**Background**

Darkrooms that print 9 × 12 cm negatives need a lens for their enlargers. It hangs face down from the lens board and projects the negative onto paper. The user focuses at full aperture, closes the aperture by touch in the dark, and exposes. The enlarger does the focusing and the timing. We need a 135 mm enlarger lens with an adjustable aperture and a protective cap.

**Goals**

- Focal length 135 mm within 2%, to suit the enlarger's bellows.
- At 4× and two stops closed, resolve 20 line pairs/mm across the whole negative.
- Full aperture f/5 or faster. Close in standard full stops to f/22 or smaller, each within a quarter stop.
- Each stop can be counted by touch and takes 1 to 5 N at the fingers to leave. Neighbouring marks are at least 3 mm apart, and the whole range takes at most 100° of turn.
- The ends of the aperture's travel withstand 2 N·m from a careless hand.
- The lens can stand on either end with its glass at least 0.5 mm off the bench.
- The aperture can be cleaned without unclamping any glass.
- The cap comes off with 5 to 25 N.

**Constraints**

- The lens board has an M46 × 0.75 thread and a flat front face. Everything behind that face must pass through the thread.
- With the cap on: at most 20 mm behind the board's front face, 45 mm in front of it and 75 mm across.
- At most 400 g with the cap.
- Dark, damp and dusty rooms at 15 to 30 °C.
- 1,000 a year, from a small optical works that mainly does turning. It buys its glass finished and assembles by hand, with no shimming or centring of individual lenses.

The designer's answer:

## What the negative and the hand ask

The negative's corner lies 75 mm off the axis. At 4× the negative stands 135 × 1.25 = 169 mm from the lens, so the half field is atan(75/169) = 24°. I choose f/4.5, the nearest standard number faster than f/5. It needs a 135/4.5 = 30 mm pupil, and the front opening is 31.5 mm.

The hardest mechanical load is 2 N·m against an end stop. It must not reach the aperture's thin parts.

## Choices that shape the lens

| Choice | Taken | Alternative | Why it loses |
|---|---|---|---|
| Optics | Six elements in four groups, nearly symmetrical about the iris | Four elements in three groups | Without symmetry, coma and distortion must be balanced, not cancelled, over 24° |
| Board seat | 16 mm from the rear end | At the rear end | 55 mm would stand in front of the board; the limit is 45 |
| Cells | Aluminium | Brass | 12.8 cm³ × 5.8 g/cm³ adds 74 g, making 409 g |
| Aperture control | Knurled ring | Short lever through a slot | The hand must find a lever in the dark |
| Blade edge | Notched, with slanted drive slots | Plain arc, radial slots | f/22 and f/32 come about 6° apart, or 2.6 mm on the scale |

## Glass that centres itself

Each half has a cemented doublet of LaK10 and F5 outside and an SK16 meniscus inside. The halves differ only in the meniscus's hollow, 58.6 mm radius in front and 63.2 mm behind, which corrects the field for 4×.

Each meniscus rests on a lip in its cell, the spacer on the meniscus and the doublet on the spacer. One threaded ring clamps the stack. Flints and menisci have 0.03 mm of play on the diameter. The crowns are edged smaller, so that the flint alone centres each doublet.

The doublets are bought ready cemented and centred. If we cemented them, each crown would have to be held central on its flint while the cement sets, and the brief rules out such centring. Buying them so saves a cementing step but raises the price of the glass.

Each cell has a plain pilot with 0.01 mm of radial play and seats on an end face of the barrel. These faces are 29.9 mm apart and set the central air gap, so nothing needs shimming.

## A 4.2 mm gap for the iris

The cells' noses stand 4.2 mm apart. Between them lie a 1.4 mm web, a 0.9 mm blade chamber, a 1.4 mm slotted plate and two 0.25 mm clearances.

Twelve blades of 0.06 mm spring steel pivot in the web. Their other pins ride in slots of the operating ring, slanted 20°. Over 76° of turn the blades swing 39°. That moves each blade's arc centre 2 × 17.7 × sin 19.5° = 11.8 mm. The square notch, with its corner at radius 14.3 mm, then leaves about 2 × (14.3 − 11.8) × sin 45° = 3.5 mm open, close to f/32. The 25 mm opening gives f/4.5.

The stops fall at 0, 11, 28, 41, 55, 66 and 76°. The closest marks are 10° apart at radius 25.35 mm, or 4.4 mm.

## Counting stops, and surviving the last one

The aperture ring turns on a greased journal. A spring pushes a 2 mm ball into a dimple under the ring's skirt at each stop. The spring rate is 80,000 × 0.3⁴/(8 × 1.7³ × 6) = 2.75 N/mm, and 1 mm of compression gives about 2.8 N. This also holds the ring up against the front cell's foot; the ring itself weighs only 0.6 N.

A drive screw through the skirt passes through a slot in the barrel's neck into a notch in the operating ring. The slot's round ends are the stops, half a degree beyond the first and last click. The hand's torque thus goes from screw to barrel and bypasses the blades.

Taken at the middle of the neck's wall, the force is 2,000/20.9 = 96 N, 1.45 mm from the root of the 1.5 mm tip. Bending is 96 × 1.45/0.331 = 420 MPa. Quenched and tempered 42CrMo4 yields at about 900 MPa.

## Brass where it runs, less of it elsewhere

The barrel is brass, which cuts fine threads cleanly and runs well against the aluminium cells and operating ring. Its 55.5 mm band is hollowed on both sides of the web, leaving a 1.25 mm wall. That removes 5.5 cm³, or 47 g.

## A cap that grips the knurl

The cap fits over the ring's 60 mm rim. An inner bead is 0.5 mm tight, so the soft skirt stretches by 0.5/59.5 = 0.8%. Its ceiling rests on the rim, 11.9 mm clear of the front glass.

## Pieces, materials and processes

| Piece | Material | Process and what it asks |
|---|---|---|
| Barrel | Brass C360, lacquered | Turned in two chuckings, slotted, drilled; threads run into reliefs, and threads, pilots, seats and journals are masked |
| Aperture ring | Brass C360, lacquered | Turned; knurl, window, flat and dimples milled; dots drilled |
| Front and rear cells | Aluminium 6061-T6, black anodised | Glass bores, pilot, seat and threads in one chucking; pilots and glass bores masked |
| Name ring | Brass C360, lacquered | Turned; bevel to suit the glass |
| Rear retainer, 2 spacers | Brass C360, blackened | Turned and parted off; retainer notched |
| Operating ring | Aluminium 6061-T6, black anodised | Turned, then slotted with round-ended slots |
| 12 blades | Spring steel, blackened | Dimpled, pierced and blanked; 12,000 a year justify a die |
| 24 blade pins | Brass C260 | Cold headed, riveted flush |
| Drive screw | 42CrMo4, blackened | Turned from quenched and tempered bar; socket broached |
| Click spring | Spring steel | Coiled |
| Cap | LDPE | Moulded; a sleeve draws back before the bead is stripped off the core |

The two cemented doublets, the two menisci and the click ball are bought.

## Order of assembly

1. Rivet two pins into each blade.
2. Lay the blades on the web like shingles, with the last tucked under the first.
3. Lower the operating ring over the upright pins until it hangs on its collar.
4. Fit spring, ball and aperture ring, with damping grease on ball and journal. Tighten the drive screw onto its flat.
5. Load each cell on the bench, clamp it and lock its ring with varnish.
6. Screw in both cells, check the lens and fit the cap.

For cleaning, the front cell comes out with its glass still clamped. With the drive screw out, the operating ring lifts off the blades.

## Check against the brief

| Target | Verdict |
|---|---|
| 135 mm within 2% | To be tested; designed for 135 mm |
| 20 line pairs/mm at 4×, two stops closed | To be tested; estimated contrast at f/8, 1.7 stops closed, is at least 0.47 out to the corners |
| f/5 or faster, to f/22 or smaller | Met by design: f/4.5 to f/32 |
| Within a quarter stop | To be tested; estimated within 0.15 |
| 1 to 5 N to leave a stop | To be tested; the spring asks 2.8 × tan 30° × 23.35/30 = 1.3 N at the knurl, and friction adds to it |
| Marks 3 mm apart | Met: 4.4 mm at the closest |
| At most 100° | Met: 77° between stops |
| 2 N·m at the stops | To be tested; the screw's tip holds by calculation, but the pressure of its 1.3 mm of thread on the brass skirt must be worked out before release |
| Glass 0.5 mm off the bench | Met: 0.9 mm at the rear; the front glass lies 11.9 mm inside the rim |
| Cleaning without unclamping glass | Met |
| Cap off with 5 to 25 N | To be tested; estimated 7 to 18 N |
| Board thread | Met: M46 × 0.75; the rear cell is 45.0 mm across and the thread's bore about 45.2 |
| 20 mm behind, 45 in front, 75 across | Met: 16, 39.2 and 65.6 mm |
| 400 g | Met: barrel 125, aperture ring 63, glass 75, cells 35 and the rest 37 make about 335 g; I allow 350 |
| No shimming or centring | Met: the doublets come cemented and centred; seats, pilots and close bores do the rest |
| Damp and dusty rooms, 15 to 30 °C | To be tested; the aperture ring covers the drive slot, but there are no gaskets, and the dry steel blades could rust; if they do in a damp test, they must be made of stainless steel |

I accept these weak spots:

- Wide open, the corner blur is about 0.07 mm by estimate, so f/4.5 is for focusing.
- Best focus shifts by about 0.1 mm from f/4.5 to f/8 and 0.35 mm to f/11. At the negative the larger shift blurs a point by 0.35/(11 × 1.25) = 0.025 mm, half a line pair at 20 per mm.
- M46 × 0.75 is uncommon, so other enlargers need a board or flange cut for it.
- The cap may need up to about 50 N to push on.
- The scale has dots without figures, so the user counts from full aperture.

design.py (build123d, millimetres) builds the pieces and their assembly, and ends with product, the parts list, where each made piece names the folder of its shop programs. Its other words: bodies: what moves as one, the first standing still; joins: how the copies of a body hold; joints: a tree, each at 0 in the pose drawn; holds_by: the pair that keeps a setting, or hand, or load; flexible: thin and springy; stops: copies that meet at the end of a range; loops: pins that close a linkage; followers: pushed along until they touch; springs: their two ends; order: each copy with the way it comes from, and how far; show: about six seconds of the product at work; set: formed after fitting; along: threaded on before the wire is fixed; beside: lies by the product; bends: pressed aside as the other moves; yearly: how many are made in a year; spec: the ratings, loads, sizes and flows of such a product.

FILE: design.py
"""Enlarger lens, 135 mm f/4.5, with a twelve-blade iris, click stops and a push-on cap."""
from math import cos, degrees, radians, sin, sqrt, tan

from build123d import *


# Names in _Z are heights over the lens's rear face, names in _H heights over the iris plane.
# Angles run anticlockwise from +x; the scale is read on the -y side, at 287.5.
IRIS_Z = 21
EDGE, SMALL_EDGE = 0.3, 0.2  # chamfers on edges and thread starts
RUN = 0.03  # radial play of what turns, taken off the inner piece
FINE_PITCH = 0.5  # cell and retainer threads
RELIEF_IN, RELIEF_IN_W, RELIEF_OUT, RELIEF_W = 0.2, 1.3, 0.4, 1  # the grooves that they run out into
ON_BASE = (Align.CENTER, Align.CENTER, Align.MIN)

# Glass, from the outside in: LaK10 (index 1.720, Abbe number 50.6) cemented to F5 (1.603, 38), then SK16 (1.620, 60.3).
# The rear half mirrors the front but for a flatter hollow in its meniscus, which corrects the field for 4 x.
# The focal length is 135 and the back focus 116.5, within 0.1 from blue to red; a stop of 25 gives f/4.5.
CROWN_CURVE, CEMENT_CURVE, FLINT_CURVE = 33.8, 90, 25.9
MENISCUS_CURVE, FRONT_HOLLOW_CURVE, REAR_HOLLOW_CURVE = 40.7, 58.6, 63.2
CROWN_T, FLINT_T, AIR_T, MENISCUS_H, LIP_H = 7, 3.5, 2.8, 6.8, 2.9  # each within 0.05
DOUBLET_R, FLINT_CLEAR_R, MENISCUS_R, MENISCUS_CLEAR_R = 16.5, 13.5, 14.3, 13.3
CROWN_R, GLASS_PLAY = 16.4, 0.015  # the crown is edged smaller, so that the flint alone centres the doublet
FLINT_H = MENISCUS_H + AIR_T
CEMENT_H = FLINT_H + FLINT_T
CROWN_H = CEMENT_H + CROWN_T
OPENING_R = 15.75

# Barrel
MOUNT_R, MOUNT_LEAD = 23, 0.5  # metric fine thread M46 x 0.75 for the lens board, masked from the lacquer
MOUNT_PITCH, MOUNT_RELIEF_W, MOUNT_RELIEF = 0.75, 1.5, 0.6
MOUNT_Z, BAND_Z, SLOPE_Z, SHOULDER_Z = 7.7, 16, 25, 30
BAND_R, SKIRT_R = 27.75, 24.75
NECK_R, NECK_STEP_Z = 22.1, 33.6  # behind the window the neck is lacquered and dry, and touches nothing
JOURNAL_R, NECK_Z = 21.8, 37.6  # the greased journal lies above window and drive slot
CELL_THREAD_R, FRONT_THREAD_Z, REAR_THREAD_Z = 20.5, 33.5, 13.2  # M41 x 0.5
PILOT_R, PILOT_L, PILOT_PLAY = 20.7, 1.2, 0.01  # each cell is centred by a plain pilot next to its seat
BORE_R, CHAMBER_T, PLATE_T, THROAT_R = 19.7, 0.9, 1.4, 12.6
HOLLOW_R, HOLLOW_LOW_Z, HOLLOW_TOP_Z = 26.5, 17.2, 24.4  # the band is hollow on both sides of the web
FLOOR_Z, STEP_Z = IRIS_Z - CHAMBER_T / 2, IRIS_Z + CHAMBER_T / 2
WEB_Z, PLATE_Z = FLOOR_Z - PLATE_T, STEP_Z + PLATE_T
SLOT_Z, SLOT_W = 31.8, 2  # the drive slot clears the screw's tip above and below
INDEX_ANGLE, INDEX_D = 287.5, 0.8  # index dot on the neck, read through the window

# Aperture ring: it turns on the journal, and the click spring holds it up against the front cell's foot.
# Journal, foot and click ball take damping grease.
END_PLAY, SKIRT_IN_R = 0.2, 22.3  # it clears the barrel's shoulder and neck
RIM_R, RIM_IN_R, KNURL_Z, TOP_Z = 30, 28.9, 47.7, 53
KNURL_TEETH, KNURL_DEPTH = 120, 0.4
FLUTE_R = 0.75  # the knurl's vee grooves are milled as round flutes
CONE_LOW_R, CONE_LOW_Z, CONE_TOP_R, WELL_R = 25.1, 33.9, 29, 24.5
SKIRT_Z, WINDOW_Z = SHOULDER_Z + END_PLAY, 33.4
WINDOW_FROM, WINDOW_TO = 200, 299
DOT_D, DOT_DEPTH, DOT_Z = 0.6, 0.3, 34.8
CLICKS = (0, 11, 28, 41, 55, 66, 76)  # the ring's turn to f/4.5, 5.6, 8, 11, 16, 22 and 32
TRAVEL, OVERRUN = CLICKS[-1], 0.5  # the stops lie just beyond the first and last click

# Cells and their rings
FLANGE_R, FLANGE_Z = 22.5, 42
NAME_R, NAME_Z, NAME_LOW_Z = 21, 41.5, 39.1  # the name ring's rim is its M42 x 0.5 thread
FOOT_R, FOOT_Z, LUG_R, LUG_W = 24.2, 38.8, 23.8, 2  # two notches in the front cell's foot take a tube spanner
RECESS_Z, NAME_BASE_Z, BOSS_R = 38.5, 38.8, 17.2
REAR_R = 22.5  # passes through the lens board's thread
CELL_R, NOSE_R, NOSE_H, MOUTH_H = 17.7, 15.5, 2.1, 15.5
LEAD_IN, FUNNEL_H, LEDGE_H = 0.5, 3.8, 4.5  # cones lead doublet and meniscus into their bores
FRONT_STEP_Z, REAR_STEP_Z, REAR_FLARE = 33.25, 12.5, 1.5
RETAINER_R, RETAINER_Z, SPANNER_W, SPANNER_DEPTH = 18, 2, 1.5, 0.8  # M36 x 0.5
SEAT_W, SPACER_EDGE = 0.5, 1  # the seats end inside the rims of the glass

# Iris: the slant of the slots and a notch in each blade spread the stops evenly over the scale
BLADES, BLADE_T, BLADE_W, BLADE_ARC = 12, 0.06, 7, 118
STOP_R, PIVOT_R, PIN_SPAN, SWING = 12.5, 17.7, 126, 39
VEE_R, VEE_ANGLE, VEE_ROUND = 14.3, 8, 1  # the corner of the square notch
SHINGLE = 1.2  # each blade bends up over the blades ahead of it, but is drawn flat and tilted
PIVOT_D, PIN_D, PIN_L, PIN_EDGE = 1.5, 1.4, 1.4, 0.1  # the pins are longer than the chamber is high
TAIL_D, HEAD_D, HEAD_T = 0.9, 1.25, 0.07  # the rivet heads lie flush in dimples, so that the blades slide over them
CAM_SLANT, CAM_IN, CAM_OUT = 20, 4.4, 0.2  # each slot, from where its pin stands at full opening

# Operating ring: it runs dry in the neck's bore and hangs on its collar, under the front cell
SLEEVE_R, SLEEVE_IN_R, SLEEVE_Z, COLLAR_R = 19.65, 18.7, 33.1, 20.15
COLLAR_Z = FRONT_THREAD_Z - RELIEF_IN_W
NOTCH_W, NOTCH_DEPTH = 1.6, 2.5

# Drive screw: its head seats on a flat. Its tip turns the operating ring, and bears a hand's 2 N m at the slot's round ends.
DRIVE_ANGLE, DRIVE_Z, FLAT_R = 60, 31.9, 24.65  # at the back
SCREW_D, SCREW_PITCH, SCREW_L, TIP_D, TIP_L = 2, 0.25, 2.3, 1.5, 4  # M2 x 0.25
CHEESE_D, CHEESE_T, UNDERCUT_W = 2.8, 1.6, 1
SOCKET_AF, SOCKET_DEPTH, SOCKET_DRILLED = 1.3, 0.8, 1  # for a 1.3 hexagon key

# Click stops: the spring presses the ball onto the flanks of a dimple with 2.8 N
CLICK_ANGLE, CLICK_R, CLICK_HOLE_D, BALL_D, DIMPLE_D, DIMPLE_RAMP = 185, 23.35, 2.1, 2, 1.2, 30
SPRING_D, SPRING_WIRE, SPRING_COILS, SPRING_FREE, SPRING_L = 2, 0.3, 6, 4.4, 3.4
DIMPLE_DEPTH = DIMPLE_D / 2 * tan(radians(DIMPLE_RAMP))
BALL_Z = SKIRT_Z + DIMPLE_DEPTH - BALL_D / 2 / cos(radians(DIMPLE_RAMP))
SPRING_Z = BALL_Z - sqrt(BALL_D**2 - (SPRING_D - 2 * SPRING_WIRE) ** 2) / 2 - SPRING_L

# Cap
CAP_AT = (-46.8, 44.5, 0)
CAP_R, CAP_RIB_R, CAP_FIELD_R, CAP_BEAD_R = 32, 32.8, 29.4, 31.4
CAP_RIB_Z, CAP_LEDGE_Z, CAP_FACE_Z, CAP_TOP_Z = 4.2, 5.8, 6.3, 7
CAP_RIBS, CAP_RIB_DEPTH, CAP_RIB_W, CAP_BEAD_ROUND = 360, 0.2, 0.4, 0.6
CAP_IN_R, CAP_WALL, CAP_DRAFT, CAP_CORNER = 30.3, 1.5, 0.1, 0.5
GRIP_R, GRIP_Z, GRIP_RAMP = 29.75, 1.5, 1.1  # an inner bead, 0.5 tight on the knurl, holds by friction
CAP_MOUTH_R = 30.1  # a shallow lead-in runs from the mouth to the bead
PEBBLES, PEBBLE_R, PEBBLE_T = 1200, 0.6, 0.2
GOLDEN_ANGLE = 180 * (3 - sqrt(5))


def polar(r, angle, z=0):
    return r * cos(radians(angle)), r * sin(radians(angle)), z


def radial(r, angle, z):
    """A plane at radius r that faces away from the lens's axis; its x is level."""
    return Plane(polar(r, angle, z), x_dir=polar(1, angle + 90), z_dir=polar(1, angle))


def toothed(r, teeth, depth, width):
    """The corners of an outline of radius r with evenly spaced vee grooves."""
    half = degrees(width / 2 / r)
    return [polar(r - cut, (k + 0.5) * 360 / teeth + side)[:2] for k in range(teeth) for side, cut in ((-half, 0), (0, depth), (half, 0))]


def on_glass(vertex, curve, r):
    """The point at radius r of a glass face that bulges away from the iris."""
    return r, vertex - curve + sqrt(curve**2 - r**2)


def seat(vertex, curve, r):
    """Both ends of a bevel that runs outward from r and touches a glass face at its middle."""
    mid, h = on_glass(vertex, curve, r + SEAT_W / 2)
    fall = SEAT_W / 2 * mid / sqrt(curve**2 - mid**2)
    return (r, h + fall), (r + SEAT_W, h - fall)


PIVOT_ANGLES = [k * 360 / BLADES for k in range(BLADES)]
DOT_R = CONE_LOW_R + (CONE_TOP_R - CONE_LOW_R) * (DOT_Z - CONE_LOW_Z) / (KNURL_Z - CONE_LOW_Z)
FLAT_H = on_glass(FLINT_H, FLINT_CURVE, FLINT_CLEAR_R)[1]
CROWN_SEAT = seat(CROWN_H, CROWN_CURVE, OPENING_R)
SPACER_SEAT = seat(MENISCUS_H, MENISCUS_CURVE, FLINT_CLEAR_R)
SLOT_INSET = degrees(sqrt((SLOT_W - TIP_D) ** 2 / 4 - (DRIVE_Z - SLOT_Z) ** 2) / NECK_R) - OVERRUN
SLOT_FROM, SLOT_TO = DRIVE_ANGLE + SLOT_INSET, DRIVE_ANGLE + TRAVEL - SLOT_INSET
CAM = Location(polar(PIVOT_R, PIN_SPAN), PIN_SPAN - CAM_SLANT)  # the first blade's slot lies along its x


def pilot_bore(face, way):
    """The mouth of the barrel at an end face, down to the start of the cell's thread."""
    floor = face + way * (PILOT_L + SMALL_EDGE)
    return [(PILOT_R + SMALL_EDGE, face), (PILOT_R, face + way * SMALL_EDGE), (PILOT_R, floor), (CELL_THREAD_R, floor)]


def make_barrel():
    journal, relief = JOURNAL_R - RUN, CELL_THREAD_R + RELIEF_IN
    with BuildPart() as barrel:
        with BuildSketch(Plane.XZ):
            Polygon(*reversed(pilot_bore(MOUNT_Z, 1)), (MOUNT_R - MOUNT_LEAD, MOUNT_Z), (MOUNT_R, MOUNT_Z + MOUNT_LEAD),
                    (MOUNT_R, BAND_Z - MOUNT_RELIEF_W), (MOUNT_R - MOUNT_RELIEF, BAND_Z - MOUNT_RELIEF_W),
                    (MOUNT_R - MOUNT_RELIEF, BAND_Z), (BAND_R - EDGE, BAND_Z), (BAND_R, BAND_Z + EDGE),
                    (BAND_R, SLOPE_Z), (SKIRT_R, SHOULDER_Z), (NECK_R, SHOULDER_Z), (NECK_R, NECK_STEP_Z),
                    (journal, NECK_STEP_Z), (journal, NECK_Z - SMALL_EDGE), (journal - SMALL_EDGE, NECK_Z),
                    *pilot_bore(NECK_Z, -1), (CELL_THREAD_R, FRONT_THREAD_Z), (relief, FRONT_THREAD_Z), (relief, COLLAR_Z),
                    (BORE_R + SMALL_EDGE, COLLAR_Z), (BORE_R, COLLAR_Z - SMALL_EDGE), (BORE_R, HOLLOW_TOP_Z),
                    (HOLLOW_R, HOLLOW_TOP_Z), (HOLLOW_R, FLOOR_Z), (THROAT_R, FLOOR_Z), (THROAT_R, WEB_Z), (HOLLOW_R, WEB_Z),
                    (HOLLOW_R, HOLLOW_LOW_Z), (relief, HOLLOW_LOW_Z), (relief, REAR_THREAD_Z), (CELL_THREAD_R, REAR_THREAD_Z), align=None)
        revolve(axis=Axis.Z)
        with BuildSketch(Plane.XY.offset(FLOOR_Z)):  # pivot holes
            with PolarLocations(PIVOT_R, BLADES):
                Circle(PIVOT_D / 2)
        extrude(amount=-PLATE_T, mode=Mode.SUBTRACT)
        with BuildSketch(Plane.XZ.rotated((0, 0, SLOT_FROM))):  # drive slot
            with Locations((0, SLOT_Z)):
                Rectangle(SKIRT_R, SLOT_W, align=(Align.MIN, Align.CENTER))
        revolve(axis=Axis.Z, revolution_arc=SLOT_TO - SLOT_FROM, mode=Mode.SUBTRACT)
        with Locations(radial(NECK_R, SLOT_FROM, SLOT_Z), radial(NECK_R, SLOT_TO, SLOT_Z)):  # its ends are the stops
            Hole(SLOT_W / 2, NECK_R - THROAT_R)
        with Locations(polar(CLICK_R, CLICK_ANGLE, SHOULDER_Z)):
            Hole(CLICK_HOLE_D / 2, SHOULDER_Z - SPRING_Z)
        with Locations(radial(NECK_R, INDEX_ANGLE, DRIVE_Z)):
            Hole(INDEX_D / 2, DOT_DEPTH)
    return barrel.part


def make_aperture_ring():
    with BuildPart() as ring:
        with BuildSketch(Plane.XZ):
            Polygon((SKIRT_IN_R, SKIRT_Z), (SKIRT_R, SKIRT_Z), (SKIRT_R, WINDOW_Z), (CONE_LOW_R, CONE_LOW_Z),
                    (CONE_TOP_R, KNURL_Z), (RIM_R - EDGE, KNURL_Z), (RIM_R, KNURL_Z + EDGE), (RIM_R, TOP_Z - EDGE),
                    (RIM_R - EDGE, TOP_Z), (RIM_IN_R, TOP_Z), (WELL_R, NECK_Z), (JOURNAL_R, NECK_Z),
                    (JOURNAL_R, NECK_STEP_Z + SKIRT_IN_R - JOURNAL_R + SMALL_EDGE), (SKIRT_IN_R, NECK_STEP_Z + SMALL_EDGE), align=None)
        revolve(axis=Axis.Z)
        with BuildSketch(Plane.XY.offset(KNURL_Z)):  # straight knurl
            with PolarLocations(RIM_R - KNURL_DEPTH + FLUTE_R, KNURL_TEETH):
                Circle(FLUTE_R)
        extrude(amount=TOP_Z - KNURL_Z, mode=Mode.SUBTRACT)
        with BuildSketch(Plane.XZ.rotated((0, 0, WINDOW_FROM))):  # window under the scale
            Rectangle(RIM_R, WINDOW_Z, align=Align.MIN)
        revolve(axis=Axis.Z, revolution_arc=WINDOW_TO - WINDOW_FROM, mode=Mode.SUBTRACT)
        with Locations(*[radial(DOT_R, INDEX_ANGLE - turn, DOT_Z) for turn in CLICKS]):
            Hole(DOT_D / 2, DOT_DEPTH)
        with Locations(*[polar(CLICK_R, CLICK_ANGLE - turn, SKIRT_Z) for turn in CLICKS]):  # click dimples
            Cone(DIMPLE_D / 2, 0, DIMPLE_DEPTH, align=ON_BASE, mode=Mode.SUBTRACT)
        with Locations(radial(FLAT_R, DRIVE_ANGLE, WINDOW_Z)):  # flat for the drive screw's head
            Box(RIM_R, WINDOW_Z, RIM_R, align=(Align.CENTER, Align.MAX, Align.MIN), mode=Mode.SUBTRACT)
        with Locations(radial(FLAT_R, DRIVE_ANGLE, DRIVE_Z)):  # M2 for the drive screw
            Hole(SCREW_D / 2, FLAT_R - BORE_R)
    return ring.part


def glass_bores():
    """The inside of both cells, from the doublet's lead-in to the lip and round the nose, over the iris plane."""
    return [(DOUBLET_R + LEAD_IN, MOUTH_H), (DOUBLET_R, MOUTH_H - 2 * LEAD_IN), (DOUBLET_R, LEDGE_H),
            (MENISCUS_R + SMALL_EDGE, FUNNEL_H + EDGE), (MENISCUS_R, FUNNEL_H), (MENISCUS_R, LIP_H), (MENISCUS_CLEAR_R, LIP_H),
            (MENISCUS_CLEAR_R, NOSE_H), (NOSE_R, NOSE_H), (CELL_R, NOSE_H + CELL_R - NOSE_R)]


def spigot(step, face):
    """What enters the barrel, from a cell's step to its seat face: thread, relief and pilot."""
    way = 1 if face > step else -1
    neck, pilot, end = CELL_THREAD_R - RELIEF_OUT, PILOT_R - PILOT_PLAY, face - way * PILOT_L
    return [(CELL_R, step), (CELL_THREAD_R - EDGE, step), (CELL_THREAD_R, step + way * EDGE), (CELL_THREAD_R, end - way * RELIEF_W),
            (neck, end - way * RELIEF_W), (neck, end), (pilot, end), (pilot, face)]


def make_front_cell():
    relief = NAME_R + RELIEF_IN
    with BuildPart() as cell:
        with BuildSketch(Plane.XZ):
            Polygon(*[(r, IRIS_Z + h) for r, h in glass_bores()], *spigot(FRONT_STEP_Z, NECK_Z), (FOOT_R, NECK_Z),
                    (FOOT_R, FOOT_Z), (FLANGE_R, FOOT_Z), (FLANGE_R, FLANGE_Z - EDGE), (FLANGE_R - EDGE, FLANGE_Z),
                    (NAME_R + EDGE, FLANGE_Z), (NAME_R, FLANGE_Z - EDGE), (NAME_R, RECESS_Z + RELIEF_IN_W),
                    (relief, RECESS_Z + RELIEF_IN_W), (relief, RECESS_Z), (BOSS_R + EDGE, RECESS_Z),
                    (BOSS_R + EDGE, IRIS_Z + MOUTH_H), align=None)
        revolve(axis=Axis.Z)
        with BuildSketch(Plane.XY.offset(NECK_Z)):  # spanner notches
            with PolarLocations(LUG_R + LUG_W / 2, 2, 90):
                SlotCenterToCenter(LUG_W, LUG_W)
        extrude(amount=FOOT_Z - NECK_Z, mode=Mode.SUBTRACT)
    return cell.part


def make_rear_cell():
    relief, floor = RETAINER_R + RELIEF_IN, IRIS_Z - MOUTH_H
    with BuildPart() as cell:
        with BuildSketch(Plane.XZ):
            Polygon(*[(r, IRIS_Z - h) for r, h in glass_bores()], *spigot(REAR_STEP_Z, MOUNT_Z),
                    (REAR_R - EDGE, MOUNT_Z), (REAR_R, MOUNT_Z - EDGE), (REAR_R, EDGE), (REAR_R - EDGE, 0),
                    (RETAINER_R + REAR_FLARE, 0), (RETAINER_R, REAR_FLARE), (RETAINER_R, floor - RELIEF_IN_W),
                    (relief, floor - RELIEF_IN_W), (relief, floor), align=None)
        revolve(axis=Axis.Z)
    return cell.part


def make_name_ring():
    bevel = [(r, IRIS_Z + h) for r, h in CROWN_SEAT]
    with BuildPart() as ring:
        with BuildSketch(Plane.XZ):
            Polygon(*bevel, (BOSS_R, bevel[1][1]), (BOSS_R, NAME_BASE_Z), (NAME_R - EDGE, NAME_BASE_Z),
                    (NAME_R, NAME_BASE_Z + EDGE), (NAME_R, NAME_Z), (NAME_R - EDGE, NAME_Z),
                    (OPENING_R, NAME_LOW_Z), align=None)
        revolve(axis=Axis.Z)
    return ring.part


def make_rear_retainer():
    bevel = [(r, IRIS_Z - h) for r, h in CROWN_SEAT]
    top = bevel[1][1]
    with BuildPart() as ring:
        with BuildSketch(Plane.XZ):
            Polygon(*bevel, (RETAINER_R - EDGE, top), (RETAINER_R, top - EDGE), (RETAINER_R, RETAINER_Z),
                    (OPENING_R, RETAINER_Z), align=None)
        revolve(axis=Axis.Z)
        with BuildSketch(Plane.XY.offset(RETAINER_Z)):  # spanner notches
            Rectangle(2 * REAR_R, SPANNER_W)
        extrude(amount=SPANNER_DEPTH, mode=Mode.SUBTRACT)
    return ring.part


def make_spacer():
    r = DOUBLET_R - RUN
    with BuildPart() as spacer:
        with BuildSketch(Plane.XZ):
            Polygon(*SPACER_SEAT, (r, FLAT_H - SPACER_EDGE), (r, FLAT_H), (FLINT_CLEAR_R, FLAT_H), align=None)
        revolve(axis=Axis.Z)
    return spacer.part


def element(top, top_curve, under, under_curve, edge_r, clear_r, crown_r=None):
    """A lens with a ground edge. Outside clear_r its hollow side has a ground flat with a protective chamfer.
    A doublet's crown is edged to crown_r, down to the cement."""
    r, top_r = edge_r - GLASS_PLAY, (crown_r or edge_r) - GLASS_PLAY
    rim, hollow = on_glass(top, top_curve, top_r), on_glass(under, under_curve, clear_r)
    edge = [on_glass(CEMENT_H, CEMENT_CURVE, step) for step in (top_r, r)] if crown_r else []
    edge += [(r, hollow[1] + SMALL_EDGE), (r - SMALL_EDGE, hollow[1])]
    with BuildPart() as glass:
        with BuildSketch(Plane.XZ):
            with BuildLine():
                RadiusArc((0, top), rim, top_curve)
                Polyline(rim, *edge, hollow)
                RadiusArc((0, under), hollow, under_curve)
                Line((0, under), (0, top))
            make_face()
        revolve(axis=Axis.Z)
    return glass.part


def make_doublet():  # bought ready cemented and centred
    return element(CROWN_H, CROWN_CURVE, FLINT_H, FLINT_CURVE, DOUBLET_R, FLINT_CLEAR_R, CROWN_R)


def meniscus(hollow_curve):
    """Both menisci stand on the cell's lip with the same flat."""
    hollow = LIP_H - on_glass(0, hollow_curve, MENISCUS_CLEAR_R)[1]
    return element(MENISCUS_H, MENISCUS_CURVE, hollow, hollow_curve, MENISCUS_R, MENISCUS_CLEAR_R)


def make_inner_meniscus():
    return meniscus(FRONT_HOLLOW_CURVE)


def make_rear_meniscus():
    return meniscus(REAR_HOLLOW_CURVE)

def blade_outline():
    with BuildSketch() as outline:
        SlotArc(CenterArc((0, 0), STOP_R + BLADE_W / 2, -BLADE_ARC / 2, BLADE_ARC, mode=Mode.PRIVATE), BLADE_W)
        with Locations(polar(VEE_R, VEE_ANGLE)):
            Rectangle(BLADE_W, BLADE_W, rotation=VEE_ANGLE - 45, align=Align.MAX, mode=Mode.SUBTRACT)
        fillet(outline.vertices().sort_by_distance(polar(VEE_R, VEE_ANGLE))[:3], VEE_ROUND)
    return outline.sketch

def make_iris_blade():
    pivot, driven = polar(PIVOT_R, -PIN_SPAN / 2), polar(PIVOT_R, PIN_SPAN / 2, BLADE_T)
    with BuildPart() as blade:
        extrude(blade_outline(), amount=BLADE_T)
        for face in (Plane(pivot, z_dir=(0, 0, -1)), Plane(driven)):  # a pierced dimple toward each pin
            with Locations(face):
                Cone(HEAD_D / 2 + HEAD_T, HEAD_D / 2, HEAD_T, align=ON_BASE)
                with Locations((0, 0, -BLADE_T)):
                    Cone(HEAD_D / 2 + HEAD_T, HEAD_D / 2, HEAD_T, align=ON_BASE, mode=Mode.SUBTRACT)
                Hole(TAIL_D / 2)
    return blade.part


def make_blade_pin():  # as riveted
    with BuildPart() as pin:
        with BuildSketch(Plane.XZ):
            Polygon((0, -PIN_L), (PIN_D / 2 - PIN_EDGE, -PIN_L), (PIN_D / 2, PIN_EDGE - PIN_L), (PIN_D / 2, 0),
                    (TAIL_D / 2, 0), (TAIL_D / 2, BLADE_T), (HEAD_D / 2, BLADE_T), (HEAD_D / 2 + HEAD_T, BLADE_T + HEAD_T),
                    (0, BLADE_T + HEAD_T), align=None)
        revolve(axis=Axis.Z)
    return pin.part


def make_operating_ring():
    with BuildPart() as ring:
        with BuildSketch(Plane.XZ):
            Polygon((THROAT_R, STEP_Z), (SLEEVE_R - SMALL_EDGE, STEP_Z), (SLEEVE_R, STEP_Z + SMALL_EDGE), (SLEEVE_R, COLLAR_Z),
                    (COLLAR_R, COLLAR_Z), (COLLAR_R, SLEEVE_Z), (SLEEVE_IN_R, SLEEVE_Z), (SLEEVE_IN_R, PLATE_Z),
                    (THROAT_R, PLATE_Z), align=None)
        revolve(axis=Axis.Z)
        with BuildSketch(Plane.XY.offset(STEP_Z)):  # a slanted slot for each blade
            with PolarLocations(0, BLADES), Locations(CAM * Pos((CAM_OUT - CAM_IN) / 2, 0)):
                SlotCenterToCenter(CAM_IN + CAM_OUT, PIVOT_D)
        extrude(amount=PLATE_T, mode=Mode.SUBTRACT)
        with Locations(radial(SLEEVE_R, DRIVE_ANGLE, SLEEVE_Z)):  # notch for the drive screw
            Box(NOTCH_W, 2 * NOTCH_DEPTH, 2 * (COLLAR_R - SLEEVE_IN_R), mode=Mode.SUBTRACT)
    return ring.part


def make_drive_screw():
    head, tip = CHEESE_D / 2, TIP_D / 2
    with BuildPart() as screw:
        with BuildSketch(Plane.XZ):
            Polygon((0, CHEESE_T), (head, CHEESE_T), (head, 0), (tip, 0), (tip, -UNDERCUT_W), (SCREW_D / 2, -UNDERCUT_W),
                    (SCREW_D / 2, SCREW_D / 2 - tip - SCREW_L), (tip, -SCREW_L), (tip, PIN_EDGE - SCREW_L - TIP_L),
                    (tip - PIN_EDGE, -SCREW_L - TIP_L), (0, -SCREW_L - TIP_L), align=None)
        revolve(axis=Axis.Z)
        with Locations((0, 0, CHEESE_T)):
            Hole(SOCKET_AF / 2, SOCKET_DRILLED)
        with BuildSketch(Plane.XY.offset(CHEESE_T)):
            RegularPolygon(SOCKET_AF / 2, 6, major_radius=False)
        extrude(amount=-SOCKET_DEPTH, mode=Mode.SUBTRACT)
    return screw.part


def make_click_spring():
    with BuildPart() as spring:
        Cylinder(SPRING_D / 2, SPRING_L, align=ON_BASE)
        Hole(SPRING_D / 2 - SPRING_WIRE)
    return spring.part


def make_click_ball():
    with BuildPart() as ball:
        Sphere(BALL_D / 2)
    return ball.part


def smooth_cap():
    ceiling = CAP_FACE_Z - CAP_WALL
    with BuildPart() as cap:
        with BuildSketch(Plane.XZ) as section:
            Polygon((0, ceiling), (CAP_IN_R - CAP_DRAFT, ceiling), (CAP_IN_R - CAP_DRAFT / 2, GRIP_Z + GRIP_RAMP),
                    (GRIP_R, GRIP_Z), (CAP_MOUTH_R, 0), (CAP_R - CAP_DRAFT, 0),
                    (CAP_R, CAP_RIB_Z), (CAP_BEAD_R, CAP_RIB_Z), (CAP_BEAD_R, CAP_LEDGE_Z), (CAP_BEAD_R - CAP_DRAFT, CAP_TOP_Z),
                    (CAP_FIELD_R + EDGE, CAP_TOP_Z), (CAP_FIELD_R, CAP_FACE_Z), (0, CAP_FACE_Z), align=None)
            fillet(section.vertices().group_by(Axis.Y)[-1], CAP_BEAD_ROUND)
            fillet(section.vertices().group_by(Axis.Y)[0], EDGE)
            fillet(section.vertices().sort_by_distance((CAP_IN_R, ceiling, 0))[0], CAP_CORNER)
            fillet(section.vertices().sort_by_distance((GRIP_R, GRIP_Z, 0))[0], SMALL_EDGE)
        revolve(axis=Axis.Z)
        with BuildSketch(Plane.XY.offset(CAP_RIB_Z)):  # ribbed edge
            Polygon(*toothed(CAP_RIB_R, CAP_RIBS, CAP_RIB_DEPTH, CAP_RIB_W), align=None)
            Circle(CAP_IN_R + EDGE, mode=Mode.SUBTRACT)
        extrude(amount=CAP_LEDGE_Z - CAP_RIB_Z, clean=False)
    return cap.part


def grained(body):
    """Sews the leather grain into the cap's round face: low pebbles on a sunflower spiral."""
    with BuildPart() as pebble:
        with BuildSketch(Plane.XY.offset(CAP_FACE_Z)) as foot:
            RegularPolygon(PEBBLE_R, 5)
        loft([foot.faces()[0].moved(Pos(0, 0, CAP_FACE_Z)), Vertex(0, 0, CAP_FACE_Z + PEBBLE_T)])
    base, *sides = pebble.faces().sort_by(Axis.Z)
    reach = CAP_FIELD_R - PEBBLE_R - SMALL_EDGE
    places = [Pos(polar(reach * sqrt((k + 0.5) / PEBBLES), k * GOLDEN_ANGLE)) * Rot(0, 0, k * k) for k in range(PEBBLES)]
    field = body.faces().filter_by(Plane.XY).sort_by_distance((0, 0, CAP_FACE_Z))[0]
    ground = Face(field.outer_wire(), [place * base.outer_wire() for place in places])
    return Solid(Shell([ground, *(body.faces() - [field]), *[place * side for place in places for side in sides]]))


def make_cap():
    return grained(smooth_cap())


if __name__ == "__main__":
    front, rear = Pos(0, 0, IRIS_Z), Pos(0, 0, IRIS_Z) * Rot(180, 0, 0)
    blades = [front * Rot(0, 0, a + PIN_SPAN / 2) * Rot(SHINGLE, 0, 0) * Pos(0, 0, -BLADE_T / 2) for a in PIVOT_ANGLES]
    lower_pin = Pos(polar(PIVOT_R, -PIN_SPAN / 2, -HEAD_T))
    upper_pin = Pos(polar(PIVOT_R, PIN_SPAN / 2, BLADE_T + HEAD_T)) * Rot(0, 180, 0)
    blade, pin, spacer = make_iris_blade(), make_blade_pin(), make_spacer()
    doublet = make_doublet()
    assembly = Compound(children=[
        Location() * make_barrel(),  # Barrel-1
        Location() * make_aperture_ring(),  # Aperture ring-1
        Location() * make_front_cell(),  # Front cell-1
        Location() * make_name_ring(),  # Name ring-1
        Location() * make_rear_cell(),  # Rear cell-1
        Location() * make_rear_retainer(),  # Rear retainer-1
        *[half * doublet for half in (front, rear)],  # Doublet
        *[half * spacer for half in (front, rear)],  # Spacer
        front * make_inner_meniscus(),  # Inner meniscus-1
        rear * make_rear_meniscus(),  # Rear meniscus-1
        *[place * blade for place in blades],  # Iris blade
        *[place * end * pin for place in blades for end in (lower_pin, upper_pin)],  # Blade pin
        Location() * make_operating_ring(),  # Operating ring-1
        radial(FLAT_R, DRIVE_ANGLE, DRIVE_Z).location * make_drive_screw(),  # Drive screw-1
        Pos(polar(CLICK_R, CLICK_ANGLE, SPRING_Z)) * make_click_spring(),  # Click spring-1
        Pos(polar(CLICK_R, CLICK_ANGLE, BALL_Z)) * make_click_ball(),  # Click ball-1
        Pos(CAP_AT) * make_cap(),  # Cap-1
    ])


def thread(male, r, z0, z1, pitch=FINE_PITCH):
    return {"male": male, "d": 2 * r, "pitch": pitch, "from": [0, 0, z0], "to": [0, 0, z1]}


def turned(folder, *threads, material="brass C360", finish="black paint"):
    return {"folder": folder, "material": material, "finish": finish, "threads": list(threads)}


def glass(name, grams):
    return {"bought": name, "material": "glass", "finish": "clear", "grams": grams}


def put(name, way=None, travel=25):
    return {"put": [name], "from": way, "travel": travel} if way else {"put": [name]}


def loaded(cell, inner, n, ring, way):
    """A cell is built, cleaned and checked on the bench; a dab of varnish locks its ring."""
    return {"group": cell.lower(), "steps": [put(f"{cell}-1"), put(inner, way, 35), put(f"Spacer-{n}", way, 35),
                                             put(f"Doublet-{n}", way, 35), put(ring, way)]}


UP, DOWN = [0, 0, 1], [0, 0, -1]
ANODISED = {"material": "aluminium 6061-T6", "finish": "black anodised"}
LEAVES = {f"blade {n}": [f"Iris blade-{n}", f"Blade pin-{2 * n - 1}", f"Blade pin-{2 * n}"] for n in range(1, BLADES + 1)}
product = {
    "name": "Enlarger lens 135 mm f/4.5 with cap",
    "yearly": 1000,
    "pieces": {
        "Barrel": turned("barrel", thread(False, CELL_THREAD_R, NECK_Z - PILOT_L - SMALL_EDGE, FRONT_THREAD_Z),
                         thread(False, CELL_THREAD_R, MOUNT_Z + PILOT_L + SMALL_EDGE, REAR_THREAD_Z),
                         thread(True, MOUNT_R, MOUNT_Z, BAND_Z - MOUNT_RELIEF_W, MOUNT_PITCH)),
        "Aperture ring": turned("aperture_ring", {"male": False, "d": SCREW_D, "pitch": SCREW_PITCH,
                                "from": polar(FLAT_R, DRIVE_ANGLE, DRIVE_Z), "to": polar(SKIRT_IN_R, DRIVE_ANGLE, DRIVE_Z)}),
        "Front cell": turned("front_cell", thread(True, CELL_THREAD_R, FRONT_STEP_Z, NECK_Z - PILOT_L - RELIEF_W),
                             thread(False, NAME_R, FLANGE_Z, RECESS_Z + RELIEF_IN_W), **ANODISED),
        "Name ring": turned("name_ring", thread(True, NAME_R, NAME_BASE_Z, NAME_Z)),
        "Rear cell": turned("rear_cell", thread(True, CELL_THREAD_R, REAR_STEP_Z, MOUNT_Z + PILOT_L + RELIEF_W),
                            thread(False, RETAINER_R, REAR_FLARE, IRIS_Z - MOUTH_H - RELIEF_IN_W), **ANODISED),
        "Rear retainer": turned("rear_retainer", thread(True, RETAINER_R, IRIS_Z - CROWN_SEAT[1][1], RETAINER_Z), finish="blackened brass"),
        "Spacer": turned("spacer", finish="blackened brass"),
        "Operating ring": turned("operating_ring", **ANODISED),
        "Doublet": glass("coated glass lens, 33 mm, LaK10 cemented to F5 and centred", 33),
        "Inner meniscus": glass("coated crown glass lens, 28.6 mm, SK16, front", 4.5),
        "Rear meniscus": glass("coated crown glass lens, 28.6 mm, SK16, rear, marked on its edge", 4.6),
        "Iris blade": {"folder": "iris_blade", "material": "spring steel", "finish": "blackened steel", "flexible": True},
        "Blade pin": {"folder": "blade_pin", "material": "brass C260", "finish": "brass", "set": True},
        "Drive screw": {"folder": "drive_screw", "material": "alloy steel 42CrMo4", "finish": "blackened steel",
                        "threads": [thread(True, SCREW_D / 2, -SCREW_L, -UNDERCUT_W, SCREW_PITCH)]},
        "Click spring": {"folder": "click_spring", "material": "spring steel", "finish": "steel"},
        "Click ball": {"bought": "BALL 2"},
        "Cap": {"folder": "cap", "material": "LDPE", "finish": "black plastic"},
    },
    "bodies": {"barrel": ["Barrel-1"], "ring": ["Aperture ring-1", "Drive screw-1", "Operating ring-1"],
               "ball": ["Click ball-1"], **LEAVES},
    "joins": [[pin, leaf, "stake"] for leaf, *pins in LEAVES.values() for pin in pins],
    "joints": [
        {"name": "aperture", "type": "hinge", "on": "barrel", "moves": "ring", "at": [0, 0, DRIVE_Z], "axis": UP,
         "range": [-OVERRUN, TRAVEL + OVERRUN], "holds_by": ["Click ball-1", "Aperture ring-1"]},
        {"name": "click", "type": "slide", "on": "barrel", "moves": "ball", "at": polar(CLICK_R, CLICK_ANGLE, BALL_Z),
         "axis": UP, "range": [SKIRT_Z - BALL_D / 2 - BALL_Z, 0]},
        *[{"name": leaf, "type": "hinge", "on": "barrel", "moves": leaf, "at": polar(PIVOT_R, a, FLOOR_Z), "axis": UP}
          for leaf, a in zip(LEAVES, PIVOT_ANGLES)]],
    "loops": [{"type": "slot", "between": ["ring", leaf], "at": polar(PIVOT_R, a + PIN_SPAN, STEP_Z), "axis": UP,
               "along": polar(1, a + PIN_SPAN - CAM_SLANT)} for leaf, a in zip(LEAVES, PIVOT_ANGLES)],
    "stops": [{"joint": "aperture", "at": end, "between": ["Drive screw-1", "Barrel-1"]} for end in (-OVERRUN, TRAVEL + OVERRUN)],
    "followers": [{"joint": "click", "between": ["Click ball-1", "Aperture ring-1"], "toward": 1}],
    "bends": [[f"Iris blade-{n}", f"Iris blade-{n % BLADES + 1}"] for n in range(1, BLADES + 1)],
    "springs": [{"copy": "Click spring-1", "from": ["barrel", polar(CLICK_R, CLICK_ANGLE, SPRING_Z)],
                 "to": ["ball", polar(CLICK_R, CLICK_ANGLE, SPRING_Z + SPRING_L)]}],
    "order": [
        *[{"group": name, "steps": [put(leaf), put(lower, DOWN, 3), put(upper, UP, 3)]} for name, (leaf, lower, upper) in LEAVES.items()],
        loaded("Front cell", "Inner meniscus-1", 1, "Name ring-1", UP),  # a rubber cone on its face tightens the name ring
        loaded("Rear cell", "Rear meniscus-1", 2, "Rear retainer-1", DOWN),
        put("Barrel-1"),
        *[put(f"@{name}", UP) for name in reversed(LEAVES)],
        put("Operating ring-1", UP), put("Click spring-1", UP), put("Click ball-1", UP),
        put("Aperture ring-1", UP), put("Drive screw-1", polar(1, DRIVE_ANGLE), 12),
        put("@front cell", UP, 35), put("@rear cell", DOWN), put("Cap-1", UP)],
    "show": [{"move": {"aperture": CLICKS[2]}, "seconds": 1.5}, {"move": {"aperture": CLICKS[4]}, "seconds": 1},
             {"move": {"aperture": TRAVEL}, "seconds": 1}, {"move": {"aperture": 0}, "seconds": 2.5}],
    "beside": ["Cap-1"],
    "spec": {"mates": [["Barrel-1", "M46x0.75"]], "grams": 350,
             "work": [{"drive": "aperture", "by": "finger", "out": "blade 1", "travel": SWING}],
             "loads": [{"joint": "aperture", "newton_metres": 2}]},  # a whole hand on the knurl, against a stop
}
